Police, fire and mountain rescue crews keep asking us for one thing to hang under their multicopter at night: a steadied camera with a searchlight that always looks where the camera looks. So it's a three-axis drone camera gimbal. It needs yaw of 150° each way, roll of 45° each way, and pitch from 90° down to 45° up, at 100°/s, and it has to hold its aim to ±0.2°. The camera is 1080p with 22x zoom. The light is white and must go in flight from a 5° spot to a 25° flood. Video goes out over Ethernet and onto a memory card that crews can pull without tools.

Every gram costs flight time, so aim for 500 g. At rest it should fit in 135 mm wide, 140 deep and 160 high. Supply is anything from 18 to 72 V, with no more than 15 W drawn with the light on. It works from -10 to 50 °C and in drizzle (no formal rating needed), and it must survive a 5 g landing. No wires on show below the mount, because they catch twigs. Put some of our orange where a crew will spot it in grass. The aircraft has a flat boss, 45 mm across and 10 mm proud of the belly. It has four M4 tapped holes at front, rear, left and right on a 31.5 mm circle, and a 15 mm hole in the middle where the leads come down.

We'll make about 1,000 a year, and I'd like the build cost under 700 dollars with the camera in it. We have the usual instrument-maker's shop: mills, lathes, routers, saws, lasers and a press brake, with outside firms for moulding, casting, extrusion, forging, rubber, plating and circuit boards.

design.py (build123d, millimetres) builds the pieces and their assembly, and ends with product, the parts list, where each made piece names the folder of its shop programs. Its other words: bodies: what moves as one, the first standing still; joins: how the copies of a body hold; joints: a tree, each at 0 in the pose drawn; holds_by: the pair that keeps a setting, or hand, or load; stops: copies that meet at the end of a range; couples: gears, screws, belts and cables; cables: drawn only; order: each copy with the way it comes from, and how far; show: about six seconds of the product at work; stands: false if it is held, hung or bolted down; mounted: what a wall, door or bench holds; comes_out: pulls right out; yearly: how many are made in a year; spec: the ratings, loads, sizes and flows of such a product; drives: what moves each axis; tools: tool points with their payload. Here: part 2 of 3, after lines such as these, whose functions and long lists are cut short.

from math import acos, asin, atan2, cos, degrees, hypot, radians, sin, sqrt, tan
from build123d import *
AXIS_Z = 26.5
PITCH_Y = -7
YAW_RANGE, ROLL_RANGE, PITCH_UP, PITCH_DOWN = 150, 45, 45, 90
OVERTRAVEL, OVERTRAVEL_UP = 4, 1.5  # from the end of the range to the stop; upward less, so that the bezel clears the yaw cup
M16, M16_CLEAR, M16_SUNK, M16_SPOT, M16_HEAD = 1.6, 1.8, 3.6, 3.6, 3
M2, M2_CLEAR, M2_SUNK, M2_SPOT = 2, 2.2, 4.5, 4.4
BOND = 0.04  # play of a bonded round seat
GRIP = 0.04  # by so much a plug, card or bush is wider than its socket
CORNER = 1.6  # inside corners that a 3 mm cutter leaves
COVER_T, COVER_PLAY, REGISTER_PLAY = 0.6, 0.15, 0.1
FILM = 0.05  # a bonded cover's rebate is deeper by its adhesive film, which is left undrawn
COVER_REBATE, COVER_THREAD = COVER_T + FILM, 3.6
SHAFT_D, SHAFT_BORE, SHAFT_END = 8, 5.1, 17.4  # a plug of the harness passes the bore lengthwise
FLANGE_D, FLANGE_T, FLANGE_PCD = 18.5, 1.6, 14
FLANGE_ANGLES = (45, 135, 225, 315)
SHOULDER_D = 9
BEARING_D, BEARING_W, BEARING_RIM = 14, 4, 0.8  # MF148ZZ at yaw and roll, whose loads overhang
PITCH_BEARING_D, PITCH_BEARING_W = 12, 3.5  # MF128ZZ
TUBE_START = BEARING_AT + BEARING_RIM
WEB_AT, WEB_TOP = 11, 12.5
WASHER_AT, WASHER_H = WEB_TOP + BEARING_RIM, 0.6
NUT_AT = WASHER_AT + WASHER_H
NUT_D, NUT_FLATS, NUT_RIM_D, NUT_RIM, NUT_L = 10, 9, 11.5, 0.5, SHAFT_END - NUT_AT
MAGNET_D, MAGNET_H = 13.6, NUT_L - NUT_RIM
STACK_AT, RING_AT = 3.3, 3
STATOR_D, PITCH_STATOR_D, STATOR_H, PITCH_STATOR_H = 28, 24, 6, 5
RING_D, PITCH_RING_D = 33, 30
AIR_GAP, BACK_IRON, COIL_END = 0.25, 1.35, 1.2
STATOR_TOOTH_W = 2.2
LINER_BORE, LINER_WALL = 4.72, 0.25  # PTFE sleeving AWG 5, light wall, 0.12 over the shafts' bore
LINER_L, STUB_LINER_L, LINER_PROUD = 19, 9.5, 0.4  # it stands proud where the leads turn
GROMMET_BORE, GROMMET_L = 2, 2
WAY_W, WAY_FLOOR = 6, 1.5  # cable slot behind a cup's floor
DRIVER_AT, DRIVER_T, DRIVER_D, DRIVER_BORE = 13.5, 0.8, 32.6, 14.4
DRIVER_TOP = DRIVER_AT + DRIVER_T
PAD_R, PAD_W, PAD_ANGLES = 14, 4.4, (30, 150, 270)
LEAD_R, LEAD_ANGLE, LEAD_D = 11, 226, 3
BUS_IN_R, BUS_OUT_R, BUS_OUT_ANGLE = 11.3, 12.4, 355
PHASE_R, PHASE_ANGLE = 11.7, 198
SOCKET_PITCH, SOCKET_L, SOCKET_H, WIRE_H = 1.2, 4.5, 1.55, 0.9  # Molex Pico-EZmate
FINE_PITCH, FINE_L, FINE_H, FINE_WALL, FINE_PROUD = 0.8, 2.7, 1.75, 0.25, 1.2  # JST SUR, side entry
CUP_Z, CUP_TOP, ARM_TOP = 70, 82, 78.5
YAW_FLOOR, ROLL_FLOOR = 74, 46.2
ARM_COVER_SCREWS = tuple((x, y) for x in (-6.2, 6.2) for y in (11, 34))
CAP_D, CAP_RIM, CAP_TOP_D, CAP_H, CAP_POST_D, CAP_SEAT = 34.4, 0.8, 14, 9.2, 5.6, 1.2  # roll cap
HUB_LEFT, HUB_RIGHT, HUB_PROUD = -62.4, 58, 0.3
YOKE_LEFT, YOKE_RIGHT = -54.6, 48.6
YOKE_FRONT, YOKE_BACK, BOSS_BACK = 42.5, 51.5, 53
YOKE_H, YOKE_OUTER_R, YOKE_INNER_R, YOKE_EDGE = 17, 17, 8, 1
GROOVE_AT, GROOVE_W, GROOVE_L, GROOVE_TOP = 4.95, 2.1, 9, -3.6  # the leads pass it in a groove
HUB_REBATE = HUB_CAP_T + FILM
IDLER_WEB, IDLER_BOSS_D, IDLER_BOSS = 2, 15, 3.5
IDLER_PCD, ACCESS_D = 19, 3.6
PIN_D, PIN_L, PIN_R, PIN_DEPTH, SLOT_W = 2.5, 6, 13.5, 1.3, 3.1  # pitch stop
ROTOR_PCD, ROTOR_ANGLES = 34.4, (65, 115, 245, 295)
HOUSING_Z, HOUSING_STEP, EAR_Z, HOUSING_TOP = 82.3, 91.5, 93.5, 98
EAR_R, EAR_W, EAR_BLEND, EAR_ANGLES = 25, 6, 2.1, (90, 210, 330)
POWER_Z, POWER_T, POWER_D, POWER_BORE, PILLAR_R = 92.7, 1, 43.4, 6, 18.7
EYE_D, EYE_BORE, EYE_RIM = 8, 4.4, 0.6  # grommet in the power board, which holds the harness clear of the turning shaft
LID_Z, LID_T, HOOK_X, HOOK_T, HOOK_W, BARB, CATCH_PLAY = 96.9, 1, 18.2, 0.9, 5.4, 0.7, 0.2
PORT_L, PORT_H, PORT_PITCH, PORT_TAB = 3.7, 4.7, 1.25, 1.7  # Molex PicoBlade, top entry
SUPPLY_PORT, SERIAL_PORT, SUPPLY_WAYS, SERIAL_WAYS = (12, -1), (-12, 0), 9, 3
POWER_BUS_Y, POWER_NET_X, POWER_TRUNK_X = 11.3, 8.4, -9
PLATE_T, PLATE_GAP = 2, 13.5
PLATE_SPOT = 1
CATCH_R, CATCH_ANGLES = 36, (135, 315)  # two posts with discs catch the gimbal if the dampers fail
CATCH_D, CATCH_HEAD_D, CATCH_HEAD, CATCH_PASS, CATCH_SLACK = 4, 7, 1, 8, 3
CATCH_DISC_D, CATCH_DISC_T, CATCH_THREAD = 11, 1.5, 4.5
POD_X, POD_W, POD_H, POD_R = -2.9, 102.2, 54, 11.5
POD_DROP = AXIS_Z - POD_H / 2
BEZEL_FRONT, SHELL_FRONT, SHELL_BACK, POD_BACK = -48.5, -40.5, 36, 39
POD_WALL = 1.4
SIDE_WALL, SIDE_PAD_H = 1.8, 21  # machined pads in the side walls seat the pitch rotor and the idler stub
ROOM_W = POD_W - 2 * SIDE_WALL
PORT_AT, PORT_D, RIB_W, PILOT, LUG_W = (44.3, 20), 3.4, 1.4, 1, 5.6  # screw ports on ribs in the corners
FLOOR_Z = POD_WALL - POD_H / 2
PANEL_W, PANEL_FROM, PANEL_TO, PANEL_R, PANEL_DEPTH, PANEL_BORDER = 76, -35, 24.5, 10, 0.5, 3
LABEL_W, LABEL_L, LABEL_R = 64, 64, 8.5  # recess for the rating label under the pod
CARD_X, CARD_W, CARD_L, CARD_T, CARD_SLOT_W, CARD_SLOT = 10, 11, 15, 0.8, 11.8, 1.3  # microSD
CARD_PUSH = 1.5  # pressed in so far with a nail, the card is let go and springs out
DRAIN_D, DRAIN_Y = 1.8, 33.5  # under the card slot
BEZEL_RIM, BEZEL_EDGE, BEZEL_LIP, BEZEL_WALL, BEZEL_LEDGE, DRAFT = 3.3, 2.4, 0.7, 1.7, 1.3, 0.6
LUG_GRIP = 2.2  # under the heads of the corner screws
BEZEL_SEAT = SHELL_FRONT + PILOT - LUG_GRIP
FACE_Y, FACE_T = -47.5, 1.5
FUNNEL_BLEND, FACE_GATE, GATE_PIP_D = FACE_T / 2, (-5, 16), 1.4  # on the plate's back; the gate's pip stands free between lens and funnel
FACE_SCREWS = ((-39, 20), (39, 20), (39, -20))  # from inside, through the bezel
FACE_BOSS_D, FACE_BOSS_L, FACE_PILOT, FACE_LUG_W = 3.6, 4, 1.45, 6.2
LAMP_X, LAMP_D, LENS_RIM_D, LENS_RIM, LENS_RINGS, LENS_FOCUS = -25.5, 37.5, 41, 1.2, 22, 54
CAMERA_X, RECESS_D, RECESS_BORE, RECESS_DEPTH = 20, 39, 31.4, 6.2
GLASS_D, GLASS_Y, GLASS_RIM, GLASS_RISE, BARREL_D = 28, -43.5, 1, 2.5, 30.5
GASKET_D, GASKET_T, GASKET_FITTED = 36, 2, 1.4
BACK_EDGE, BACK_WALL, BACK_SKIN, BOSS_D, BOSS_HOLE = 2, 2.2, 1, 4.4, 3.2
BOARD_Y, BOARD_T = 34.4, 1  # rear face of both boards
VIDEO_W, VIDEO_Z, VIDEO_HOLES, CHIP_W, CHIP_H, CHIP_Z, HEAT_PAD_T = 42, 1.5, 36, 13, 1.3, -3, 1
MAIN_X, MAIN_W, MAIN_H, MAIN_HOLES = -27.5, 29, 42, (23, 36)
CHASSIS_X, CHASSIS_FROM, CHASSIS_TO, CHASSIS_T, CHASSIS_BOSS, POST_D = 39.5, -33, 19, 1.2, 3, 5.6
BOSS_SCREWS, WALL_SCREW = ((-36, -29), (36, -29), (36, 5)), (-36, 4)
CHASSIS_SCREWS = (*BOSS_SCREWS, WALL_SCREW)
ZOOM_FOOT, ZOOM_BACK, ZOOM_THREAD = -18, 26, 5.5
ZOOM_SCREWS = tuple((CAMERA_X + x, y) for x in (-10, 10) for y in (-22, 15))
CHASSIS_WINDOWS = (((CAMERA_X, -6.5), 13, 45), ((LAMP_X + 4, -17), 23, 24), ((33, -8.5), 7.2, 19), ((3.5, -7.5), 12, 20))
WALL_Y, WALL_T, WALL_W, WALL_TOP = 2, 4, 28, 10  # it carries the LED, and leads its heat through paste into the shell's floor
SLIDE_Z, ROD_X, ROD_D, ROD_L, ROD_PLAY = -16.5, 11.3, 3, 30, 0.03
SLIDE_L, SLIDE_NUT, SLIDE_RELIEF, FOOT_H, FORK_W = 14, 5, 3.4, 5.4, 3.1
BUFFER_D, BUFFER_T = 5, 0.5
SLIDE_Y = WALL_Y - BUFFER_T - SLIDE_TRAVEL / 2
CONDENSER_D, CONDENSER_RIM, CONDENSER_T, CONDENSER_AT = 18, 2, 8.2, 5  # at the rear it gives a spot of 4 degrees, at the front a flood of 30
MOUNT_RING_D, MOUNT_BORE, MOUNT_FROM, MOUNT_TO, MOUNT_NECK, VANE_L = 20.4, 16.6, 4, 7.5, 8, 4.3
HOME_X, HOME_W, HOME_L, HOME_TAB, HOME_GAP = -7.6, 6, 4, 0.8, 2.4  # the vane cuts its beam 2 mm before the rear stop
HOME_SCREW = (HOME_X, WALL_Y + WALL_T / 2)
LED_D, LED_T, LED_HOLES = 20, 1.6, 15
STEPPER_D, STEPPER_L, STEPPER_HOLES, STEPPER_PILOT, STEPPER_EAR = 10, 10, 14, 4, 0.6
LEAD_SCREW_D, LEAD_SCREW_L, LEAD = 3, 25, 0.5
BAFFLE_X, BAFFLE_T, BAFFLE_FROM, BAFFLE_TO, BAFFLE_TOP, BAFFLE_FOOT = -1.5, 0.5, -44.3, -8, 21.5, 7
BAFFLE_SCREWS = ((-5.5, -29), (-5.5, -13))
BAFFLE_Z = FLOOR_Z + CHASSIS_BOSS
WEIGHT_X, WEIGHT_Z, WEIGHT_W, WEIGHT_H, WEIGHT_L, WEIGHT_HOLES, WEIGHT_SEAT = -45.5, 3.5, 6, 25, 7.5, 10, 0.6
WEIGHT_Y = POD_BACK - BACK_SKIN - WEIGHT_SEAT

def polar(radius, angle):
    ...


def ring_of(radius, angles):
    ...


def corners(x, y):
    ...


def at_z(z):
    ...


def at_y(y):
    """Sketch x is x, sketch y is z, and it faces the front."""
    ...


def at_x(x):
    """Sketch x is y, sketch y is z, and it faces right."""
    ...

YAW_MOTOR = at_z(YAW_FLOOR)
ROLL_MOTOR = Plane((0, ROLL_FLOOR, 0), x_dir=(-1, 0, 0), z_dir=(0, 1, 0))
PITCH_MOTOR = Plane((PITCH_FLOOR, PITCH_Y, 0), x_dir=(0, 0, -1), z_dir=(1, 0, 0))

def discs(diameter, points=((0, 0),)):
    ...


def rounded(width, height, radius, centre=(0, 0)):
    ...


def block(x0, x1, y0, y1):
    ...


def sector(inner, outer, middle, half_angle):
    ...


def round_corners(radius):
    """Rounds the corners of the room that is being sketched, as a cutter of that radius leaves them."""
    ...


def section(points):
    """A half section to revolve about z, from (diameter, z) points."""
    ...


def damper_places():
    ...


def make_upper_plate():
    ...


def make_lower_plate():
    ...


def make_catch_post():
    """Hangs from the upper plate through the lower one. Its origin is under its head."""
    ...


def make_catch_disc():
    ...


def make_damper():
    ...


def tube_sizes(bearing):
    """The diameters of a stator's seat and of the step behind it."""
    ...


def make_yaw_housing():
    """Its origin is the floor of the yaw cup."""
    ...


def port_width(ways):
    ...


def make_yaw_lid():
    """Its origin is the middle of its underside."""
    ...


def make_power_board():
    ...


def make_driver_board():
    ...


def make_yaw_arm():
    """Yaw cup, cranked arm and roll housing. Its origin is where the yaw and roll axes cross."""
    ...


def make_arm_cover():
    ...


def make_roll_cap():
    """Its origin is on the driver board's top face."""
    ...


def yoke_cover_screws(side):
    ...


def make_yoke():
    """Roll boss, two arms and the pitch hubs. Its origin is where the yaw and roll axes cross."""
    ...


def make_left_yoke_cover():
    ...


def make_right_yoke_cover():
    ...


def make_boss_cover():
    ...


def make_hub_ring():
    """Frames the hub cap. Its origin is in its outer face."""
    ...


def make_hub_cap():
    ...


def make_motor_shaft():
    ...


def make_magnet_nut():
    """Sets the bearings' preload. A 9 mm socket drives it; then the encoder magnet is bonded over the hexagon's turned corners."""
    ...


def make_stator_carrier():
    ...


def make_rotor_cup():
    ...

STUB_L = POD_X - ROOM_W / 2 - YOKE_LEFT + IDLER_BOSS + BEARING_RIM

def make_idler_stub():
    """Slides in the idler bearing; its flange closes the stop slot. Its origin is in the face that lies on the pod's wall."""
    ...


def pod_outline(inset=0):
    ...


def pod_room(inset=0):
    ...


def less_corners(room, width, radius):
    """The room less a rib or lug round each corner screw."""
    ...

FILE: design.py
def corner_pilots(inset=0):
    """The ends of the corner lugs, which centre the bezel or the rear cover in the shell."""
    with BuildSketch() as sketch:
        add(pod_room())
        add(less_corners(pod_outline(-3), LUG_W - 2 * inset, CORNER), mode=Mode.SUBTRACT)
    return sketch.sketch


def shell_section():
    with BuildSketch() as sketch:
        add(pod_outline())
        add(less_corners(pod_room() - discs(PORT_D, corners(*PORT_AT)), RIB_W, 0.5), mode=Mode.SUBTRACT)
        for side in (-1, 1):
            add(block(side * ROOM_W / 2, side * POD_W / 2, -SIDE_PAD_H / 2, SIDE_PAD_H / 2))
    return sketch.sketch


def stop_slot():
    play = degrees(asin((SLOT_W - PIN_D) / 2 / PIN_R))
    down, upward = PITCH_DOWN + OVERTRAVEL - play, PITCH_UP + OVERTRAVEL_UP - play
    with BuildSketch() as sketch:
        with BuildLine():
            path = CenterArc((0, POD_DROP), PIN_R, 180 - down, down + upward)
        SlotArc(path, SLOT_W)
    return sketch.sketch


POD_LEFT = Plane((-POD_W / 2, 0, POD_DROP), x_dir=(0, 1, 0), z_dir=(-1, 0, 0))
POD_RIGHT = Plane((POD_W / 2, 0, POD_DROP), x_dir=(0, 0, -1), z_dir=(1, 0, 0))
POD_BELOW = Plane((0, 0, -POD_H / 2), x_dir=(1, 0, 0), z_dir=(0, 0, -1))
PORT_DEPTH = 4


def make_pod_shell():
    panel = (0, (PANEL_FROM + PANEL_TO) / 2)
    with BuildPart() as shell:
        extrude(at_y(SHELL_BACK) * shell_section(), SHELL_BACK - SHELL_FRONT, dir=(0, -1, 0))
        for y, way in ((SHELL_FRONT, -1), (SHELL_BACK, 1)):
            extrude(at_y(y) * pod_room(-REGISTER_PLAY), way * PILOT, mode=Mode.SUBTRACT)
            extrude(at_y(y) * discs(M16, corners(*PORT_AT)), way * (PILOT + PORT_DEPTH), mode=Mode.SUBTRACT)
        # sunk top panel and card slot
        loft([at_z(POD_H / 2 - depth) * rounded(PANEL_W - 2 * inset, PANEL_TO - PANEL_FROM - 2 * inset, PANEL_R - inset, panel)
              for depth, inset in ((0, 0), (PANEL_DEPTH, PANEL_BORDER))], ruled=True, mode=Mode.SUBTRACT)
        extrude(at_y(SHELL_BACK) * block(CARD_X - CARD_SLOT_W / 2, CARD_X + CARD_SLOT_W / 2, 0, POD_H), CARD_SLOT, mode=Mode.SUBTRACT)
        extrude(at_z(-POD_H / 2) * rounded(LABEL_W, LABEL_L, LABEL_R), PANEL_DEPTH, mode=Mode.SUBTRACT)
        # seats of the pitch rotor and the idler stub, the stop slot and the chassis screws
        for wall, bore, screws in ((POD_RIGHT, PITCH_RING_D, ring_of(ROTOR_PCD / 2, ROTOR_ANGLES)), (POD_LEFT, SHOULDER_D, ring_of(IDLER_PCD / 2, FLANGE_ANGLES))):
            with Locations(wall):
                Hole(bore / 2, SIDE_WALL + 0.5)
                with Locations(*screws):
                    CounterSinkHole(M16_CLEAR / 2, M16_SUNK / 2, SIDE_WALL + 0.5, 90)
        extrude(at_x(-POD_W / 2) * stop_slot(), SIDE_WALL + 0.5, dir=(1, 0, 0), mode=Mode.SUBTRACT)
        with Locations(POD_BELOW), Locations(*[(x, -y) for x, y in CHASSIS_SCREWS]):
            CounterSinkHole(M16_CLEAR / 2, M16_SUNK / 2, POD_WALL, 90)
        extrude(at_z(-POD_H / 2) * discs(DRAIN_D, [(CARD_X, DRAIN_Y)]), POD_WALL, mode=Mode.SUBTRACT)
    return shell.part


def bezel_room(inset):
    """The room in the bezel, less the lugs of the corner screws and of the face plate's screws."""
    with BuildSketch() as sketch:
        add(less_corners(pod_outline(inset), LUG_W, CORNER))
        add(discs(FACE_LUG_W, FACE_SCREWS), mode=Mode.SUBTRACT)
        round_corners(0.6)
    return sketch.sketch


def make_bezel():
    ledge = FACE_Y + FACE_T
    with BuildPart() as bezel:
        extrude(at_y(SHELL_FRONT) * pod_outline(), SHELL_FRONT - BEZEL_FRONT, taper=DRAFT)
        fillet(bezel.faces().sort_by(Axis.Y)[0].edges(), BEZEL_EDGE)
        extrude(at_y(ledge) * pod_outline(BEZEL_RIM), ledge - BEZEL_FRONT, mode=Mode.SUBTRACT)
        fillet(bezel.faces().sort_by(Axis.Y)[0].inner_wires()[0].edges(), BEZEL_LIP)
        # behind the face plate
        for inset, depth in ((BEZEL_RIM + BEZEL_LEDGE, SHELL_FRONT - ledge), (BEZEL_WALL, SHELL_FRONT - ledge - FACE_T)):
            extrude(at_y(SHELL_FRONT) * bezel_room(inset), depth, taper=DRAFT, mode=Mode.SUBTRACT)
        extrude(at_y(SHELL_FRONT) * corner_pilots(0.05), PILOT, dir=(0, 1, 0))
        extrude(at_y(BEZEL_SEAT) * discs(M16_SPOT - 0.2, corners(*PORT_AT)), BEZEL_SEAT - ledge, taper=-DRAFT, mode=Mode.SUBTRACT)
        extrude(at_y(BEZEL_SEAT) * discs(M16_CLEAR, corners(*PORT_AT)), -LUG_GRIP, mode=Mode.SUBTRACT)
        extrude(at_y(ledge + FACE_BOSS_L) * discs(FACE_BOSS_D + 2 * COVER_PLAY, FACE_SCREWS), FACE_BOSS_L, taper=-DRAFT, mode=Mode.SUBTRACT)
        extrude(at_y(SHELL_FRONT) * discs(M2, FACE_SCREWS), SHELL_FRONT - ledge, mode=Mode.SUBTRACT)
    return bezel.part


def board_screws():
    return ([(CARD_X + x, VIDEO_Z + z) for x, z in corners(VIDEO_HOLES / 2, VIDEO_HOLES / 2)],
            [(MAIN_X + x, z) for x, z in corners(MAIN_HOLES[0] / 2, MAIN_HOLES[1] / 2)])


WEIGHT_SCREWS = [(WEIGHT_X, WEIGHT_Z + side * WEIGHT_HOLES / 2) for side in (-1, 1)]
HEAT_BOSS_Y = BOARD_Y + CHIP_H + 0.8 * HEAT_PAD_T


def rear_webs():
    """Ties the main board's outer bosses to the corner lugs beside them."""
    with BuildSketch() as sketch:
        for side in (-1, 1):
            lug, boss = Vector(-PORT_AT[0], side * PORT_AT[1]), Vector(MAIN_X - MAIN_HOLES[0] / 2, side * MAIN_HOLES[1] / 2)
            SlotCenterPoint((lug + boss) / 2, boss, BOSS_D - 1)
    return sketch.sketch


def rear_room(seat=False):
    """The hollow of the rear cover; at its floor, less the seat of the balance weight."""
    with BuildSketch() as sketch:
        add(less_corners(pod_outline(BACK_WALL), LUG_W, CORNER))
        if seat:
            add(block(-POD_W, MAIN_X - MAIN_HOLES[0] / 2, WEIGHT_Z - WEIGHT_H / 2, POD_H), mode=Mode.SUBTRACT)
            round_corners(CORNER)
    return sketch.sketch


def make_rear_cover():
    floor = POD_BACK - BACK_SKIN
    bosses = sum(board_screws(), [])
    with BuildPart() as cover:
        extrude(at_y(POD_BACK) * pod_outline(), POD_BACK - SHELL_BACK)
        fillet(cover.edges().group_by(Axis.Y)[-1], BACK_EDGE)
        # inside: lugs, the weight's seat, board bosses and the video chip's heat boss
        extrude(at_y(WEIGHT_Y) * rear_room(), WEIGHT_Y - SHELL_BACK, dir=(0, -1, 0), mode=Mode.SUBTRACT)
        extrude(at_y(floor) * rear_room(seat=True), floor - WEIGHT_Y, dir=(0, -1, 0), mode=Mode.SUBTRACT)
        extrude(at_y(SHELL_BACK) * corner_pilots(), PILOT, dir=(0, -1, 0))
        extrude(at_y(floor) * rear_webs(), floor - SHELL_BACK + PILOT, dir=(0, -1, 0))
        extrude(at_y(floor) * discs(BOSS_D, bosses), floor - BOARD_Y)
        extrude(at_y(floor) * rounded(CHIP_W + 2, CHIP_W + 2, 2, (CARD_X, CHIP_Z)), floor - HEAT_BOSS_Y)
        extrude(at_y(BOARD_Y) * discs(M16, bosses), -BOSS_HOLE, mode=Mode.SUBTRACT)
        with Locations(at_y(POD_BACK).reverse()), Locations(*corners(*PORT_AT)):
            CounterBoreHole(M16_CLEAR / 2, M16_SPOT / 2 - 0.1, POD_BACK - SHELL_BACK + PILOT - LUG_GRIP)
        with Locations(at_y(POD_BACK).reverse()), Locations(*[(x, -z) for x, z in WEIGHT_SCREWS]):
            CounterSinkHole(M16_CLEAR / 2, M16_SUNK / 2, counter_sink_angle=90)
    return cover.part


def make_face_plate():
    """Its origin is in its front face, and z points forward."""
    outside = RECESS_BORE + 2 * FACE_T
    with BuildPart() as plate:
        extrude(pod_outline(BEZEL_RIM + COVER_PLAY), -FACE_T)
        add(Pos(CAMERA_X, 0) * Solid.revolve(section([(0, 0), (RECESS_D + 2 * FACE_T + 0.4, 0), (outside + 0.4, -RECESS_DEPTH), (0, -RECESS_DEPTH)]).face(), 360, Axis.Z))
        fillet(plate.edges().filter_by_position(Axis.Z, -FACE_T - 0.01, -FACE_T + 0.01).sort_by(SortBy.LENGTH)[-1], FUNNEL_BLEND)
        with Locations((CAMERA_X, 0)):
            Cone(RECESS_BORE / 2, RECESS_D / 2, RECESS_DEPTH, align=(Align.CENTER, Align.CENTER, Align.MAX), mode=Mode.SUBTRACT)
        with Locations((LAMP_X, 0)):
            Hole(LAMP_D / 2)
        extrude(at_z(-FACE_T) * discs(FACE_BOSS_D, FACE_SCREWS), -FACE_BOSS_L, taper=DRAFT)
        extrude(at_z(-FACE_T) * discs(FACE_PILOT, FACE_SCREWS), -FACE_BOSS_L, mode=Mode.SUBTRACT)
        extrude(at_z(-FACE_T) * discs(GATE_PIP_D, [FACE_GATE]), FACE_T - RECESS_DEPTH, taper=DRAFT)
    return plate.part


def make_fresnel_lens():
    """Its origin is in the rim's face that lies on the face plate, and z points forward."""
    radius, crest = LAMP_D / 2 - COVER_PLAY, FACE_T - 0.1
    pitch = radius / LENS_RINGS
    facets = []
    for ring in range(LENS_RINGS):
        ray = atan2((ring + 0.5) * pitch, LENS_FOCUS)
        slope = sin(ray) / (sqrt(1.49 ** 2 - sin(ray) ** 2) - 1)  # the prism that bends this ray parallel, in acrylic
        facets += [(2 * ring * pitch, crest), (2 * (ring + 1) * pitch - 0.04, crest - max(slope * pitch, 0.1))]
    with BuildPart() as lens:
        revolve(section([*facets, (2 * radius, 0), (LENS_RIM_D, 0), (LENS_RIM_D, -LENS_RIM), (0, -LENS_RIM)]), Axis.Z)
    return lens.part


def make_lens_gasket():
    with BuildPart() as gasket:
        extrude(discs(GASKET_D + 1), GASKET_T)
        Hole(BARREL_D / 2)
    return gasket.part


def chassis_outline():
    with BuildSketch() as sketch:
        with BuildLine():
            Polyline((-CHASSIS_X, CHASSIS_FROM), (CHASSIS_X, CHASSIS_FROM), (CHASSIS_X, CHASSIS_TO), (5, CHASSIS_TO), (5, WALL_Y + WALL_T),
                     (-CHASSIS_X, WALL_Y + WALL_T), close=True)
        make_face()
        fillet([v for v in sketch.vertices() if v.X > 0 or v.Y < WALL_Y], 3.5)
        for centre, width, length in CHASSIS_WINDOWS:
            add(rounded(width, length, 3.5, centre), mode=Mode.SUBTRACT)
    return sketch.sketch


def home_pad():
    return block(LAMP_X + WALL_W / 2, HOME_X + HOME_W / 2, WALL_Y, WALL_Y + WALL_T)


LED_SCREWS = [(LAMP_X + side * LED_HOLES / 2, 0) for side in (-1, 1)]


def make_chassis():
    with BuildPart() as chassis:
        extrude(at_z(FLOOR_Z) * chassis_outline(), CHASSIS_T, dir=(0, 0, 1))
        extrude(at_z(FLOOR_Z) * discs(BOSS_D, BOSS_SCREWS + BAFFLE_SCREWS), CHASSIS_BOSS)
        extrude(at_z(FLOOR_Z) * discs(POST_D, ZOOM_SCREWS), ZOOM_FOOT - FLOOR_Z)
        extrude(at_z(FLOOR_Z) * block(LAMP_X - WALL_W / 2, LAMP_X + WALL_W / 2, WALL_Y, WALL_Y + WALL_T), WALL_TOP - FLOOR_Z)
        extrude(at_z(FLOOR_Z) * home_pad(), CHASSIS_BOSS)
        extrude(at_z(FLOOR_Z) * discs(M16, [*BOSS_SCREWS, *BAFFLE_SCREWS, HOME_SCREW]), CHASSIS_BOSS, mode=Mode.SUBTRACT)
        extrude(at_z(FLOOR_Z) * discs(M16, [WALL_SCREW]), PORT_DEPTH, mode=Mode.SUBTRACT)
        with Locations(POD_BELOW.offset(-POD_H / 2 - FLOOR_Z)), Locations(*[(x, -y) for x, y in ZOOM_SCREWS]):
            CounterSinkHole(M2_CLEAR / 2, M2_SUNK / 2, counter_sink_angle=90)
        # the lamp's wall: the LED's screws, stepper pilot, stepper screws and guide rods
        extrude(at_y(WALL_Y) * discs(M16, LED_SCREWS), -WALL_T, mode=Mode.SUBTRACT)
        for diameter, spread in ((STEPPER_PILOT, 0), (M16, STEPPER_HOLES / 2), (M2, ROD_X)):
            extrude(at_y(WALL_Y) * discs(diameter, {(LAMP_X - spread, SLIDE_Z), (LAMP_X + spread, SLIDE_Z)}), -WALL_T, mode=Mode.SUBTRACT)
    return chassis.part


def slide_fork():
    with BuildSketch() as sketch:
        with Locations((ROD_X + 5, SLIDE_Z)):
            SlotCenterToCenter(10.6, FORK_W)
    return sketch.sketch


def slide_foot():
    """The foot, with the vane for the home sensor over its fork."""
    with BuildSketch() as sketch:
        add(block(-WALL_W / 2, WALL_W / 2, SLIDE_Z - FOOT_H / 2, SLIDE_Z + FOOT_H / 2))
        add(block(0, WALL_W / 2 + VANE_L, SLIDE_Z + FORK_W / 2, SLIDE_Z + FOOT_H / 2))
    return sketch.sketch


def slide_section():
    """The condenser's mount on the foot."""
    with BuildSketch() as sketch:
        Circle(MOUNT_RING_D / 2)
        add(block(-MOUNT_NECK / 2, MOUNT_NECK / 2, SLIDE_Z, 0))
        add(slide_foot())
        Circle(MOUNT_BORE / 2, mode=Mode.SUBTRACT)
    return sketch.sketch


def make_lamp_slide():
    """Moves the condenser before the LED. One rod runs in a bore, the other in a fork. Its origin is on the beam, in its rear face, and z points forward."""
    with BuildPart() as slide:
        extrude(slide_foot(), SLIDE_L, dir=(0, 0, 1))
        extrude(at_z(MOUNT_FROM) * slide_section(), MOUNT_TO - MOUNT_FROM, dir=(0, 0, 1))
        extrude(at_z(CONDENSER_AT) * discs(CONDENSER_D + 0.1), MOUNT_TO - CONDENSER_AT, mode=Mode.SUBTRACT)
        extrude(discs(ROD_D, [(-ROD_X, SLIDE_Z)]), SLIDE_L, mode=Mode.SUBTRACT)
        extrude(slide_fork(), SLIDE_L, dir=(0, 0, 1), mode=Mode.SUBTRACT)
        with Locations((0, SLIDE_Z, SLIDE_L)):
            CounterBoreHole(LEAD_SCREW_D / 2, SLIDE_RELIEF / 2, SLIDE_L - SLIDE_NUT)
    return slide.part


def make_baffle():
    """Keeps the lamp's light from the camera; its foot is screwed to the chassis."""
    foot = BAFFLE_Z
    with BuildPart() as baffle:
        with BuildSketch(at_y(BAFFLE_TO)) as profile:
            with BuildLine():
                inner = FilletPolyline((BAFFLE_X - BAFFLE_FOOT, foot + BAFFLE_T), (BAFFLE_X - BAFFLE_T, foot + BAFFLE_T), (BAFFLE_X - BAFFLE_T, BAFFLE_TOP), radius=BAFFLE_T)
                outer = FilletPolyline((BAFFLE_X - BAFFLE_FOOT, foot), (BAFFLE_X, foot), (BAFFLE_X, BAFFLE_TOP), radius=2 * BAFFLE_T)
                Line(inner @ 0, outer @ 0)
                Line(inner @ 1, outer @ 1)
            make_face()
        extrude(amount=BAFFLE_TO - BAFFLE_FROM, dir=(0, -1, 0))
        extrude(at_z(foot) * discs(M16_CLEAR, BAFFLE_SCREWS), BAFFLE_T, mode=Mode.SUBTRACT)
    return baffle.part


def make_balance_weight():
    """Brings the centre of mass to about 1.5 mm from the pitch and roll axes."""
    with BuildPart() as weight:
        extrude(block(-WEIGHT_W / 2, WEIGHT_W / 2, -WEIGHT_H / 2, WEIGHT_H / 2), WEIGHT_L)
        extrude(discs(M16, [(0, z - WEIGHT_Z) for _, z in WEIGHT_SCREWS]), PORT_DEPTH, mode=Mode.SUBTRACT)
    return weight.part


def make_main_board():
    with BuildPart() as board:
        extrude(rounded(MAIN_W, MAIN_H, 2), BOARD_T)
        with GridLocations(*MAIN_HOLES, 2, 2):
            Hole(M16_CLEAR / 2)
    return board.part


# Bought parts

def make_stator(diameter, height, bearing):
    """Twelve wound teeth. Its origin is the floor of the rotor's cup."""
    bore, hub = tube_sizes(bearing)
    with BuildPart() as stator:
        with BuildSketch(at_z(STACK_AT)):
            Circle(diameter / 2)
            Circle(diameter / 2 - 0.7, mode=Mode.SUBTRACT)
            with PolarLocations(diameter / 2, 12, 15):
                Rectangle(4, 1.4, mode=Mode.SUBTRACT)
            with PolarLocations(diameter / 4, 12):
                Rectangle(diameter / 2 - 0.6, STATOR_TOOTH_W)
            Circle(hub / 2 + 0.2)
            Circle(bore / 2, mode=Mode.SUBTRACT)
        extrude(amount=height)
        coil = at_x(hub / 2 + 0.4) * rounded(4, height + 2 * COIL_END, 1.6, (0, STACK_AT + height / 2))
        for tooth in range(12):
            extrude(Rot(0, 0, 30 * tooth) * coil, (diameter - hub) / 2 - 1.4)
    return stator.part


def make_magnet_ring(diameter, stator, height):
    """Fourteen magnets in a steel ring. Its origin is the floor of the rotor's cup."""
    with BuildPart() as ring:
        with BuildSketch(at_z(RING_AT)):
            Circle((diameter - BOND) / 2)
            Circle(diameter / 2 - BACK_IRON, mode=Mode.SUBTRACT)
            for pole in range(14):
                add(sector(stator / 2 + AIR_GAP, diameter / 2 - BACK_IRON / 2, pole * 360 / 14, 0.7 * 180 / 14))
        extrude(amount=height + 2 * (STACK_AT - RING_AT), dir=(0, 0, 1))
    return ring.part


def make_bearing_outer(diameter, width):
    """Its origin is under its flange, and z points out of the bore."""
    back, rim, shield = BEARING_RIM - width, diameter + 2 * BEARING_RIM, diameter - 1
    with BuildPart() as ring:
        revolve(section([(9.4, back + 0.2), (shield, back + 0.2), (shield, back), (diameter - 0.3, back), (diameter, back + 0.15), (diameter, 0), (rim, 0),
                         (rim, BEARING_RIM), (shield, BEARING_RIM), (shield, BEARING_RIM - 0.2), (9.4, BEARING_RIM - 0.2)]), Axis.Z)
    return ring.part


def make_bearing_inner(width):
    with BuildPart() as ring:
        extrude(at_z(BEARING_RIM) * discs(9.3), -width)
        Hole(SHAFT_D / 2)
    return ring.part


def make_plain_ring(outside, bore, height):
    with BuildPart() as ring:
        extrude(discs(outside), height)
        Hole(bore / 2)
    return ring.part

def make_liner(length):
    """A length of slit sleeving. Its origin is in the shaft's end; its slit is left undrawn"""
    with BuildPart() as liner:
        extrude(at_z(LINER_PROUD) * discs(LINER_BORE + 2 * LINER_WALL), -length)
        Hole(LINER_BORE / 2)
    return liner.part


def make_eye():
    """A grommet. Its origin is in the board's underside."""
    with BuildPart() as eye:
        revolve(section([(EYE_BORE, -EYE_RIM), (EYE_D, -EYE_RIM), (EYE_D, 0), (POWER_BORE, 0), (POWER_BORE, POWER_T), (EYE_D, POWER_T),
                         (EYE_D, POWER_T + EYE_RIM), (EYE_BORE, POWER_T + EYE_RIM)]), Axis.Z)
        fillet(eye.edges().group_by(Axis.Z)[0] + eye.edges().group_by(Axis.Z)[-1], 0.4)
    return eye.part


def make_stop_pin():
    with BuildPart() as pin:
        extrude(discs(PIN_D), PIN_L)
        chamfer(pin.edges().filter_by(GeomType.CIRCLE), 0.25)
    return pin.part


def make_pan_screw(size, length):
    """ISO 7045"""
    with BuildPart() as screw:
        extrude(discs(2 * size), 0.8 * size)
        fillet(screw.edges().sort_by(Axis.Z)[-1], 0.45 * size)
        extrude(discs(size), -length)
        with Locations(at_z(0.8 * size)):
            Box(1.1 * size, 0.25 * size, 0.9 * size, mode=Mode.SUBTRACT)
            Box(0.25 * size, 1.1 * size, 0.9 * size, mode=Mode.SUBTRACT)
    return screw.part


def make_wafer_screw():
    """M1.6 x 3 with a head 0.5 high."""
    with BuildPart() as screw:
        extrude(discs(M16_HEAD), 0.5)
        extrude(discs(M16), -3)
        with Locations(at_z(0.5)):
            Box(M16, 0.25 * M16, 0.8, mode=Mode.SUBTRACT)
            Box(0.25 * M16, M16, 0.8, mode=Mode.SUBTRACT)
    return screw.part


def make_face_screw():
    """A 1.7 x 5 screw for plastics."""
    with BuildPart() as screw:
        add(make_pan_screw(M16, 1))
        extrude(discs(1.7), -5)
    return screw.part


def make_sunk_screw(size, head, sink, length):
    """Its origin is in the top of its head."""
    with BuildPart() as screw:
        revolve(section([(0, 0), (sink, 0), (size, (size - sink) / 2), (size, -length), (0, -length)]), Axis.Z)
        extrude(discs(head), -length, mode=Mode.INTERSECT)
        if size < M2:  # ISO 7046
            Box(size, 0.25 * size, 0.8 * size, mode=Mode.SUBTRACT)
            Box(0.25 * size, size, 0.8 * size, mode=Mode.SUBTRACT)
        else:  # ISO 10642
            with BuildSketch():
                RegularPolygon(0.75, 6)
            extrude(amount=-1, mode=Mode.SUBTRACT)
    return screw.part


def make_socket(ways):
    """Pico-EZmate header; the plug drops in from above, and its wires leave toward -y."""
    width = SOCKET_PITCH * ways + 1.8
    with BuildPart() as socket:
        extrude(block(-width / 2, width / 2, -SOCKET_L / 2, SOCKET_L / 2), SOCKET_H - 0.15)
        extrude(at_z(0.3) * block(0.6 - width / 2, width / 2 - 0.6, 0.4 - SOCKET_L / 2, SOCKET_L / 2 - 0.6), SOCKET_H, mode=Mode.SUBTRACT)
        extrude(at_z(0.5) * block(1 - width / 2, width / 2 - 1, -SOCKET_L / 2, 0), SOCKET_H, mode=Mode.SUBTRACT)
    return socket.part


def make_plug(ways):
    width = SOCKET_PITCH * ways + 0.6 + GRIP
    with BuildPart() as plug:
        extrude(at_z(0.3) * block(-width / 2, width / 2, 0.4 - SOCKET_L / 2, SOCKET_L / 2 - 0.6), SOCKET_H - 0.3)
        extrude(at_z(0.5) * block(0.4 - width / 2, width / 2 - 0.4, -SOCKET_L / 2, 0), SOCKET_H - 0.5)
        with Locations(at_z(SOCKET_H)), GridLocations(SOCKET_PITCH, 1, ways, 1):
            Box(0.5, 2, 0.4, mode=Mode.SUBTRACT)
    return plug.part


def make_fine_socket(ways):
    """JST SUR header; the plug slides in from -y."""
    half = FINE_PITCH * ways / 2
    with BuildPart() as socket:
        extrude(block(-half - 1.1, half + 1.1, -FINE_L / 2, FINE_L / 2), FINE_H)
        extrude(at_z(FINE_WALL) * block(-half - 0.3, half + 0.3, -FINE_L / 2, FINE_L / 2 - 0.9), FINE_H - 2 * FINE_WALL, mode=Mode.SUBTRACT)
    return socket.part


def make_fine_plug(ways):
    half, back = FINE_PITCH * ways / 2, -FINE_L / 2 - FINE_PROUD
    with BuildPart() as plug:
        extrude(at_z(FINE_WALL) * block(-half - 0.3 - GRIP / 2, half + 0.3 + GRIP / 2, back, FINE_L / 2 - 0.9), FINE_H - 2 * FINE_WALL)
        extrude(at_z(FINE_WALL) * block(-half - 0.8, half + 0.8, back, back + 0.6), FINE_H - 2 * FINE_WALL)
    return plug.part


def make_port(ways):
    """PicoBlade header with its two solder tabs."""
    half = port_width(ways) / 2
    with BuildPart() as port:
        extrude(block(-half, half, -PORT_L / 2, PORT_L / 2), PORT_H)
        extrude(block(-half - PORT_TAB, half + PORT_TAB, -PORT_L / 2, 0.35), 0.3)
        extrude(at_z(1.5) * block(0.5 - half, half - 0.5, 0.5 - PORT_L / 2, PORT_L / 2 - 0.5), PORT_H, mode=Mode.SUBTRACT)
        with Locations((0, 0.5, 2.7)), GridLocations(PORT_PITCH, 1, ways, 1):
            Box(0.3, 0.6, 2.4)
    return port.part


def make_zoom_block():
    """Lens groups, zoom and focus steppers, infrared-cut filter and image sensor. Its origin is on its optical axis."""
    shoulder = FACE_Y + RECESS_DEPTH + GASKET_FITTED
    seat = GLASS_Y + GLASS_RIM
    feet = [(x - CAMERA_X, y) for x, y in ZOOM_SCREWS]
    with BuildPart() as zoom:
        barrel = section([(0, -seat - 5), (9, -seat - 6), (13, -seat - 6), (GLASS_D - 2, -seat), (GLASS_D + BOND, -seat), (GLASS_D + BOND, -GLASS_Y),
                          (BARREL_D, -GLASS_Y), (BARREL_D, -shoulder), (GASKET_D, -shoulder), (GASKET_D, -shoulder - 2), (28, -shoulder - 3), (25, 26), (0, 26)])
        revolve(Rot(90, 0, 0) * barrel, Axis.Y)
        extrude(at_y(-27) * discs(24), -20)
        extrude(at_y(-10) * rounded(27, 31, 4), -10 - ZOOM_BACK + 6)
        extrude(at_y(ZOOM_BACK - 6) * rounded(26, 30, 2), -4.4)
        extrude(at_y(ZOOM_BACK) * rounded(32, 32, 2), 1.6)
        for y, z in ((5, 8), (19, -6)):
            extrude(at_y(y) * discs(8, [(-13, z)]), 12)
        extrude(at_z(ZOOM_FOOT) * discs(POST_D, feet), 14)
        extrude(at_z(ZOOM_FOOT) * discs(M2, feet), ZOOM_THREAD, mode=Mode.SUBTRACT)
        extrude(at_z(14) * block(-6, 6, 10, 14), 3.5)
        extrude(at_y(ZOOM_BACK - 1.6) * discs(8), ZOOM_BACK - GLASS_Y, mode=Mode.SUBTRACT)  # the light's way to the sensor
    return zoom.part


def make_camera_glass():
    with BuildPart() as glass:
        with BuildSketch(Plane.XZ):
            with BuildLine():
                Polyline((0, GLASS_RISE), (0, -GLASS_RIM), (GLASS_D / 2, -GLASS_RIM), (GLASS_D / 2, 0))
                TangentArc((0, GLASS_RISE), (GLASS_D / 2, 0), tangent=(1, 0))
            make_face()
        revolve(axis=Axis.Z)
    return glass.part


def make_video_module():
    """Encoder board. Its origin is in its rear face, and z points forward."""
    with BuildPart() as module:
        extrude(rounded(VIDEO_W, VIDEO_W, 2), BOARD_T)
        with GridLocations(VIDEO_HOLES, VIDEO_HOLES, 2, 2):
            Hole(M16_CLEAR / 2)
        extrude(block(-CHIP_W / 2, CHIP_W / 2, CHIP_Z - VIDEO_Z - CHIP_W / 2, CHIP_Z - VIDEO_Z + CHIP_W / 2), -CHIP_H)
        card = POD_H / 2 - 0.1 - CARD_L - VIDEO_Z
        extrude(block(-7, 7, card - CARD_PUSH - 1.5, VIDEO_W / 2), -1.8)
        extrude(at_z(-0.55) * block((GRIP - CARD_W) / 2, (CARD_W - GRIP) / 2, card - CARD_PUSH, VIDEO_W), -CARD_T, mode=Mode.SUBTRACT)
        for x0, x1, y0, y1, height in ((-19, -14.5, 7.5, 14.5, 2), (-19, -14.5, -12, -6, 2), (3, 15, 14, 18, 2), (-6, 4, -6, 4, 1), (8, 14, -14, -8, 2.5)):
            extrude(at_z(BOARD_T) * block(x0, x1, y0, y1), height)
    return module.part


def make_card():
    with BuildPart() as card:
        extrude(rounded(CARD_W, CARD_L, 0.6), CARD_T)
    return card.part


def make_heat_pad():
    with BuildPart() as pad:
        extrude(block(-CHIP_W / 2, CHIP_W / 2, -CHIP_W / 2, CHIP_W / 2), HEAT_PAD_T)
    return pad.part


def make_led():
    with BuildPart() as led:
        with BuildSketch():
            RegularPolygon(LED_D / 2 + 0.5, 6)
            with Locations((-LED_HOLES / 2, 0), (LED_HOLES / 2, 0)):
                Circle(M16_CLEAR / 2, mode=Mode.SUBTRACT)
        extrude(amount=LED_T)
        extrude(block(-2.5, 2.5, -2.5, 2.5), LED_T + 0.7)
        extrude(block(-3, 3, 5.5, 8), LED_T + SOCKET_H)
        with Locations(at_z(LED_T + 0.7)):
            Sphere(2.2, arc_size1=0, align=(Align.CENTER, Align.CENTER, Align.MIN))
    return led.part


def make_condenser():
    """Its origin is in its flat face. Its asphere is drawn as an arc"""
    with BuildPart() as lens:
        with BuildSketch(Plane.XZ):
            with BuildLine():
                Polyline((0, CONDENSER_T), (0, 0), (CONDENSER_D / 2, 0), (CONDENSER_D / 2, CONDENSER_RIM))
                TangentArc((0, CONDENSER_T), (CONDENSER_D / 2, CONDENSER_RIM), tangent=(1, 0))
            make_face()
        revolve(axis=Axis.Z)
    return lens.part


HOME_BEAM = SLIDE_Z + (FORK_W + FOOT_H) / 4 - FLOOR_Z - CHASSIS_BOSS
HOME_TOP = HOME_BEAM + HOME_GAP / 2 + 2


def make_home_sensor():
    """A slotted photo-interrupter. Its origin is under its tab, on its screw."""
    with BuildPart() as sensor:
        extrude(block(-HOME_W / 2, HOME_W / 2, -WALL_T / 2, WALL_T / 2), HOME_TAB)
        Hole(M16_CLEAR / 2)
        extrude(at_z(-1) * block(-HOME_W / 2, HOME_W / 2, -WALL_T / 2 - HOME_L, -WALL_T / 2), HOME_TOP + 1)
        extrude(at_z(HOME_BEAM) * block(-HOME_W / 2, 1, -WALL_T / 2 - HOME_L, -WALL_T / 2), HOME_GAP / 2, both=True, mode=Mode.SUBTRACT)
    return sensor.part


def make_stepper():
    """Its origin is in its mounting face, and z points along the screw."""
    with BuildPart() as stepper:
        with BuildSketch():
            SlotCenterToCenter(STEPPER_HOLES, 4.4)
            with Locations((-STEPPER_HOLES / 2, 0), (STEPPER_HOLES / 2, 0)):
                Circle(M16_CLEAR / 2, mode=Mode.SUBTRACT)
        extrude(amount=-STEPPER_EAR)
        extrude(discs(STEPPER_D), -STEPPER_L)
        extrude(discs(STEPPER_PILOT - 0.03), 1)
        extrude(at_z(-3) * block(-2.5, 2.5, 0, STEPPER_D / 2 + 1.5), -4)
        extrude(at_z(1) * discs(1.56), -STEPPER_L, mode=Mode.SUBTRACT)
    return stepper.part


def make_lead_screw():
    with BuildPart() as screw:
        revolve(section([(0, 2 - STEPPER_L), (1.5, 2 - STEPPER_L), (1.5, 1.2), (LEAD_SCREW_D, 1.2), (LEAD_SCREW_D, LEAD_SCREW_L), (0, LEAD_SCREW_L)]), Axis.Z)
    return screw.part


def make_guide_rod():
    """A shoulder screw. Its origin is in the shoulder's end."""
    with BuildPart() as rod:
        revolve(section([(0, -3.5), (M2, -3.5), (M2, 0), (ROD_D - ROD_PLAY, 0), (ROD_D - ROD_PLAY, ROD_L), (5, ROD_L), (5, ROD_L + 2), (0, ROD_L + 2)]), Axis.Z)
        with BuildSketch(at_z(ROD_L + 2)):
            RegularPolygon(0.87, 6)
        extrude(amount=-1.3, mode=Mode.SUBTRACT)
    return rod.part


# Places

def up(z):
    return Pos(0, 0, z)


def spots(place, points):
    return [place * Pos(*p) for p in points]


def socket_at(radius, angle, leaving):
    """A socket whose wires leave toward that angle."""
    return Pos(*polar(radius, angle)) * Rot(0, 0, leaving + 90)


FLIP = Rot(180, 0, 0)
CENTRE = up(AXIS_Z)
POD = Pos(POD_X, PITCH_Y, POD_H / 2)
YAW, ROLL, PITCH = MOTORS = [CENTRE * plane.location for plane in (YAW_MOTOR, ROLL_MOTOR, PITCH_MOTOR)]
HUBS = [Plane((x, PITCH_Y, AXIS_Z), x_dir=(0, 1, 0), z_dir=(way, 0, 0)).location for x, way in ((HUB_LEFT, -1), (HUB_RIGHT, 1))]
IDLER = HUBS[0] * up(HUB_LEFT - YOKE_LEFT + IDLER_BOSS)
BEARING_SEATS = (up(TUBE_START) * FLIP, up(WEB_TOP))
BEARINGS, PITCH_BEARINGS = [motor * seat for motor in (YAW, ROLL) for seat in BEARING_SEATS], [PITCH * seat for seat in BEARING_SEATS] + [IDLER]
STUB = POD * POD_LEFT.location * up(-SIDE_WALL)
POWER = CENTRE * up(POWER_Z)
MAIN = POD * at_y(BOARD_Y).location * Pos(MAIN_X, 0)
VIDEO = POD * at_y(BOARD_Y).location * Pos(CARD_X, VIDEO_Z)
SLIDE = POD * at_y(SLIDE_Y).location * Pos(LAMP_X, 0)
STEPPER = POD * at_y(WALL_Y + WALL_T).location * Pos(LAMP_X, SLIDE_Z)
RODS = [STEPPER * Pos(x, 0, WALL_T) for x in (-ROD_X, ROD_X)]
LAMP = POD * at_y(WALL_Y).location * Pos(LAMP_X, 0)
HOME = POD * Pos(*HOME_SCREW, FLOOR_Z + CHASSIS_BOSS)
CARD = VIDEO * Pos(0, POD_H / 2 - 0.1 - CARD_L / 2 - VIDEO_Z, -0.55 - CARD_T)

BUS_IN, BUS_OUT = socket_at(BUS_IN_R, 90, 90), socket_at(BUS_OUT_R, BUS_OUT_ANGLE, BUS_OUT_ANGLE + 180)
PHASES = socket_at(PHASE_R, PHASE_ANGLE, PHASE_ANGLE + 90)
POWER_BUS, POWER_NET, POWER_TRUNK = socket_at(POWER_BUS_Y, 90, 90), Pos(POWER_NET_X, POWER_BUS_Y), Pos(POWER_TRUNK_X, POWER_BUS_Y)
PORTS = [Pos(*SUPPLY_PORT) * Rot(0, 0, 90), Pos(*SERIAL_PORT) * Rot(0, 0, -90)]
# no two sockets of the main board take the same plug: Pico-EZmate with 5, 4 and 3 ways, SUR with 6 and 4
MAIN_BUS, MAIN_LINK, MAIN_HOME = Pos(0, -17), Pos(12, -7.5) * Rot(0, 0, 90), Pos(-11, -1) * Rot(0, 0, 90)
MAIN_STEPPER, MAIN_LAMP = Pos(12, 7) * Rot(0, 0, 90), Pos(0, 17) * Rot(0, 0, 180)
DRIVERS = [motor * up(DRIVER_TOP) for motor in MOTORS]
ON_POWER, ON_MAIN = POWER * up(POWER_T), MAIN * up(BOARD_T)
FIVE_WAY = [ON_POWER * POWER_BUS, ON_MAIN * MAIN_BUS] + [d * s for d in DRIVERS for s in (BUS_IN, BUS_OUT)] + [ON_POWER * POWER_TRUNK]
PLUGGED = (1, 2, 3, 9, 5, 6, 7)  # the bus sockets in use; only the roll driver passes the bus on
THREE_WAY = [d * PHASES for d in DRIVERS]

if __name__ == "__main__":
    damper, shaft, nut, driver = make_damper(), make_motor_shaft(), make_magnet_nut(), make_driver_board()
    liner, grommet = make_liner(LINER_L), make_plain_ring(LEAD_D + GRIP, GROMMET_BORE, GROMMET_L)
    outer, inner = make_bearing_outer(BEARING_D, BEARING_W), make_bearing_inner(BEARING_W)
    pitch_outer, pitch_inner = make_bearing_outer(PITCH_BEARING_D, PITCH_BEARING_W), make_bearing_inner(PITCH_BEARING_W)
    ring, cap, rod, buffer = make_hub_ring(), make_hub_cap(), make_guide_rod(), make_plain_ring(BUFFER_D, ROD_D - ROD_PLAY - GRIP, BUFFER_T)
    stator, rotor = make_stator(STATOR_D, STATOR_H, BEARING_D), make_magnet_ring(RING_D, STATOR_D, STATOR_H)
    washer, magnet = make_plain_ring(10.2, SHAFT_D + 0.1, WASHER_H), make_plain_ring(MAGNET_D, NUT_D, MAGNET_H)
    pan = {length: make_pan_screw(M16, length) for length in (3, 4, 5)}
    plate_screw, small_sunk = make_pan_screw(M2, 5), make_sunk_screw(M16, M16_HEAD, M16_SUNK, 4)
    camera_screw, wafer, face_screw = make_sunk_screw(M2, M2_SUNK, M2_SUNK, 12), make_wafer_screw(), make_face_screw()
    socket, plug = ({ways: make(ways) for ways in (3, 4, 5)} for make in (make_socket, make_plug))
    pads, catches = ring_of(PAD_R, PAD_ANGLES), ring_of(CATCH_R, CATCH_ANGLES)
    catch_post, catch_disc = make_catch_post(), make_catch_disc()
    assembly = Compound(children=[
        CENTRE * up(HOUSING_TOP + PLATE_T + PLATE_GAP) * make_upper_plate(),  # Upper plate-1
        CENTRE * up(HOUSING_TOP) * make_lower_plate(),  # Lower plate-1
        *[place * damper for place in spots(CENTRE * up(HOUSING_TOP + PLATE_T + PLATE_GAP / 2), damper_places())],  # Damper
        *[place * catch_post for place in spots(CENTRE * up(HOUSING_TOP + 2 * PLATE_T + PLATE_GAP), catches)],  # Catch post
        *[place * catch_disc for place in spots(CENTRE * up(HOUSING_TOP - CATCH_SLACK - CATCH_DISC_T), catches)],  # Catch disc
        YAW * make_yaw_housing(),  # Yaw housing-1
        CENTRE * up(LID_Z) * make_yaw_lid(),  # Yaw lid-1
        POWER * make_power_board(),  # Power board-1
        POWER * make_eye(),  # Harness grommet-1
        ON_POWER * PORTS[0] * make_port(SUPPLY_WAYS),  # Supply and network socket-1
        ON_POWER * PORTS[1] * make_port(SERIAL_WAYS),  # Serial socket-1
        CENTRE * make_yaw_arm(),  # Yaw arm-1
        CENTRE * make_arm_cover(),  # Arm cover-1
        DRIVERS[1] * make_roll_cap(),  # Roll cap-1
        CENTRE * make_yoke(),  # Yoke-1
        CENTRE * up(-YOKE_H / 2) * make_left_yoke_cover(),  # Left yoke cover-1
        CENTRE * up(-YOKE_H / 2) * make_right_yoke_cover(),  # Right yoke cover-1
        CENTRE * at_y(YOKE_FRONT + COVER_REBATE).location * make_boss_cover(),  # Boss cover-1
        *[hub * ring for hub in HUBS],  # Hub ring
        *[hub * up(-HUB_REBATE) * cap for hub in HUBS],  # Hub cap
        *[motor * stator for motor in (YAW, ROLL)],  # Stator
        *[motor * rotor for motor in (YAW, ROLL)],  # Rotor
        PITCH * make_stator(PITCH_STATOR_D, PITCH_STATOR_H, PITCH_BEARING_D),  # Pitch stator-1
        PITCH * make_magnet_ring(PITCH_RING_D, PITCH_STATOR_D, PITCH_STATOR_H),  # Pitch rotor-1
        PITCH * make_stator_carrier(),  # Stator carrier-1
        PITCH * make_rotor_cup(),  # Rotor cup-1
        *[motor * shaft for motor in MOTORS],  # Motor shaft
        *[place * outer for place in BEARINGS],  # Bearing outer ring
        *[place * inner for place in BEARINGS],  # Bearing inner ring
        *[place * pitch_outer for place in PITCH_BEARINGS],  # Pitch bearing outer ring
        *[place * pitch_inner for place in PITCH_BEARINGS],  # Pitch bearing inner ring
        *[motor * up(WASHER_AT) * washer for motor in MOTORS],  # Wave washer
        *[motor * up(NUT_AT) * nut for motor in MOTORS],  # Magnet nut
        *[motor * up(NUT_AT + NUT_RIM) * magnet for motor in MOTORS],  # Encoder magnet
        *[motor * up(DRIVER_AT) * driver for motor in MOTORS],  # Driver board
        *[motor * up(SHAFT_END) * liner for motor in (YAW, ROLL)],  # Shaft liner
        *[place * grommet for motor in MOTORS for place in spots(motor * up(WEB_AT), [polar(LEAD_R, LEAD_ANGLE)])],  # Lead grommet
        POD * POD_LEFT.location * Pos(-PIN_R, 0, -PIN_DEPTH) * make_stop_pin(),  # Stop pin-1
        STUB * up(STUB_L) * make_liner(STUB_LINER_L),  # Stub liner-1
        STUB * make_idler_stub(),  # Idler stub-1
        POD * make_pod_shell(),  # Pod shell-1
        POD * make_bezel(),  # Bezel-1
        POD * make_rear_cover(),  # Rear cover-1
        POD * at_y(FACE_Y).location * make_face_plate(),  # Face plate-1
        POD * at_y(FACE_Y + FACE_T).location * Pos(LAMP_X, 0) * make_fresnel_lens(),  # Fresnel lens-1
        POD * make_chassis(),  # Chassis-1
        POD * make_baffle(),  # Light baffle-1
        POD * Pos(CAMERA_X, 0) * make_zoom_block(),  # Zoom camera block-1
        POD * at_y(GLASS_Y).location * Pos(CAMERA_X, 0) * make_camera_glass(),  # Camera glass-1
        POD * at_y(FACE_Y + RECESS_DEPTH + GASKET_FITTED).location * Pos(CAMERA_X, 0) * make_lens_gasket(),  # Lens gasket-1
        SLIDE * make_lamp_slide(),  # Lamp slide-1
        SLIDE * up(CONDENSER_AT) * make_condenser(),  # Condenser lens-1
        LAMP * make_led(),  # Searchlight LED-1
        HOME * make_home_sensor(),  # Home sensor-1
        STEPPER * make_stepper(),  # Focus stepper-1
        STEPPER * make_lead_screw(),  # Focus lead screw-1
        *[place * rod for place in RODS],  # Guide rod
        *[place * up(along) * buffer for along in (0, ROD_L - BUFFER_T) for place in RODS],  # Buffer washer
        POD * at_y(WEIGHT_Y).location * Pos(WEIGHT_X, WEIGHT_Z) * make_balance_weight(),  # Balance weight-1
        MAIN * make_main_board(),  # Main board-1
        VIDEO * make_video_module(),  # Video module-1
        POD * at_y(BOARD_Y + CHIP_H + HEAT_PAD_T).location * Pos(CARD_X, CHIP_Z) * make_heat_pad(),  # Thermal pad-1
        CARD * make_card(),  # Memory card-1
        *[place * socket[5] for place in FIVE_WAY],  # Bus socket
        *[FIVE_WAY[n - 1] * plug[5] for n in PLUGGED],  # Bus plug
        ON_POWER * POWER_NET * socket[4],  # Signal socket-1
        ON_POWER * POWER_NET * plug[4],  # Signal plug-1
        ON_MAIN * MAIN_LINK * make_fine_socket(6),  # Video socket-1
        ON_MAIN * MAIN_LINK * make_fine_plug(6),  # Video plug-1
        ON_MAIN * MAIN_STEPPER * make_fine_socket(4),  # Stepper socket-1
        ON_MAIN * MAIN_STEPPER * make_fine_plug(4),  # Stepper plug-1
        *[place * socket[3] for place in THREE_WAY],  # Phase socket
        *[place * plug[3] for place in THREE_WAY],  # Phase plug
        ON_MAIN * MAIN_LAMP * socket[4],  # Lamp socket-1
        ON_MAIN * MAIN_LAMP * plug[4],  # Lamp plug-1
        ON_MAIN * MAIN_HOME * socket[3],  # Sensor socket-1
        ON_MAIN * MAIN_HOME * plug[3],  # Sensor plug-1
        *[place * plate_screw for place in spots(CENTRE * up(HOUSING_TOP + PLATE_T - PLATE_SPOT), ring_of(EAR_R, EAR_ANGLES))],  # Plate screw
        *[place * FLIP * plate_screw for place in spots(CENTRE * up(HOUSING_TOP - CATCH_SLACK - CATCH_DISC_T), catches)],  # Plate screw
        *[place * small_sunk for motor in MOTORS for place in spots(motor * up(FLANGE_T), ring_of(FLANGE_PCD / 2, FLANGE_ANGLES))],  # Sunk screw
        *[place * small_sunk for place in spots(POD * POD_RIGHT.location, ring_of(ROTOR_PCD / 2, ROTOR_ANGLES))],  # Sunk screw
        *[place * small_sunk for place in spots(POD * POD_LEFT.location, ring_of(IDLER_PCD / 2, FLANGE_ANGLES))],  # Sunk screw
        *[place * pan[3] for place in spots(DRIVERS[0], pads) + spots(ON_POWER, ring_of(PILLAR_R, PAD_ANGLES))],  # Short screw
        *[place * pan[3] for place in spots(POD * at_y(BOARD_Y - BOARD_T).location, sum(board_screws(), []))],  # Short screw
        *[STEPPER * Pos(x, 0, -STEPPER_EAR) * FLIP * pan[3] for x in (-STEPPER_HOLES / 2, STEPPER_HOLES / 2)],  # Short screw
        *[place * pan[3] for place in spots(POD * up(BAFFLE_Z + BAFFLE_T), BAFFLE_SCREWS) + [HOME * up(HOME_TAB)]],  # Short screw
        *[place * pan[4] for place in spots(DRIVERS[1] * up(CAP_SEAT), pads)],  # Cap screw
        *[place * pan[4] for place in spots(POD * at_y(WALL_Y - LED_T).location, LED_SCREWS)],  # Cap screw
        *[place * pan[5] for place in spots(DRIVERS[2], pads)],  # Long screw
        *[place * pan[5] for place in spots(POD * at_y(BEZEL_SEAT).location, corners(*PORT_AT))],  # Long screw
        *[place * pan[5] for place in spots(POD * at_y(SHELL_BACK - PILOT + LUG_GRIP).location * FLIP, corners(*PORT_AT))],  # Long screw
        *[place * FLIP * small_sunk for place in spots(POD * up(-POD_H / 2), CHASSIS_SCREWS)],  # Sunk screw
        *[place * FLIP * small_sunk for place in spots(POD * at_y(POD_BACK).location, WEIGHT_SCREWS)],  # Sunk screw
        *[place * FLIP * camera_screw for place in spots(POD * up(FLOOR_Z), ZOOM_SCREWS)],  # Camera screw
        *[place * FLIP * wafer for place in spots(CENTRE * up(CUP_Z + FILM), ARM_COVER_SCREWS)],  # Cover screw
        *[place * FLIP * wafer for place in spots(CENTRE * up(-YOKE_H / 2), yoke_cover_screws(-1) + yoke_cover_screws(1))],  # Cover screw
        *[place * FLIP * face_screw for place in spots(POD * at_y(SHELL_FRONT).location, FACE_SCREWS)],  # Face screw
    ])


# Harness

def cable(diameter, colour, *legs):
    """A cable round the corners of its legs, each (body, place, points), bent no tighter than three diameters."""
    path = [(body, (place * Pos(*p)).position) for body, place, points in legs for p in points]
    ways = [(b[1] - a[1]).normalized() for a, b in zip(path, path[1:])]
    through = [(*path[0], ways[0])]
    for (body, corner), before, after in zip(path[1:], ways, ways[1:]):
        reach = 3.2 * diameter * tan(radians(before.get_angle(after)) / 2)
        through += [(body, corner - before * reach, before), (body, corner + after * reach, after)] if reach > 0.05 else [(body, corner, after)]
    through.append((*path[-1], ways[-1]))
    return {"d": diameter, "finish": colour + " plastic", "through": [[body, [round(v, 2) for v in p], [round(v, 3) for v in way]] for body, p, way in through]}


def leads(diameter, colours, *legs):
    """Leads side by side. A leg is (body, place, across, points); across is the step from one lead to the next."""
    return [cable(diameter, colour, *[(body, place, [tuple(Vector(p) + Vector(across) * (n - (len(colours) - 1) / 2)) for p in points])
                                      for body, place, across, points in legs]) for n, colour in enumerate(colours)]


def turned_over(leg, after, aside):
    """A leg whose row makes a half twist between that point and the next; aside is the step from lead to lead halfway."""
    body, place, across, points = leg
    start, end = Vector(points[after]), Vector(points[after + 1])
    twist = [(body, place, Vector(across) * cos(radians(a)) + Vector(aside) * sin(radians(a)), [start + (end - start) * a / 180]) for a in (45, 90, 135)]
    return [(body, place, across, points[:after + 1]), *twist, (body, place, -Vector(across), points[after + 1:])]


BUS_WIRE, NET_WIRE, LEAD_WIRE = 0.7, 0.55, 0.5  # AWG 28, 30 and 32, with thin FEP insulation
BUS_COLOURS, NET_COLOURS = ("red", "black", "yellow", "green", "white"), ("orange", "white", "blue", "white")
FOUR_LEADS, THREE_LEADS = 1.5, 1.3  # the pod's own AWG 30 leads are drawn as twisted bundles, at their full diameter
SIX_FINE_LEADS, FOUR_FINE_LEADS = 1.2, 1  # likewise the AWG 32 leads of the SUR plugs
BUS_LAY, NET_LAY, LAYER = 0.8, 0.65, 0.4  # from lead to lead in a row; each of two rows lies LAYER off their middle
WIRE_AT, OVER_EYE = DRIVER_TOP + WIRE_H, POWER_T + 2
MOUTH, FINE_MOUTH, SPREAD = (0, -SOCKET_L / 2, WIRE_H), (0, -FINE_L / 2 - FINE_PROUD, WIRE_H), (SOCKET_PITCH, 0, 0)
YAW_WAY = (CUP_Z + COVER_REBATE + YAW_FLOOR - WAY_FLOOR) / 2
ROLL_WAY = (YOKE_FRONT + COVER_REBATE + ROLL_FLOOR - WAY_FLOOR) / 2
GROOVE_Z, REAR_WAY = (COVER_T - YOKE_H / 2 + GROOVE_TOP) / 2, 46.7
DUCT_ROWS, DUCT_TWIST = {-1: 56.1, 1: 58.7}, (46, 28)  # between these heights the rows lie apart in the duct, and the inner one turns over
GATE_ROWS = {-1: (57.6, 16.2), 1: (58.3, 16.8)}  # where each row turns into the roll housing, along the wall and away from the rotor
RISER_R, LOOP_TOP = 7.8, 21.2  # the roll driver's outgoing leads rise upright beside the encoder magnet, and turn in well above it
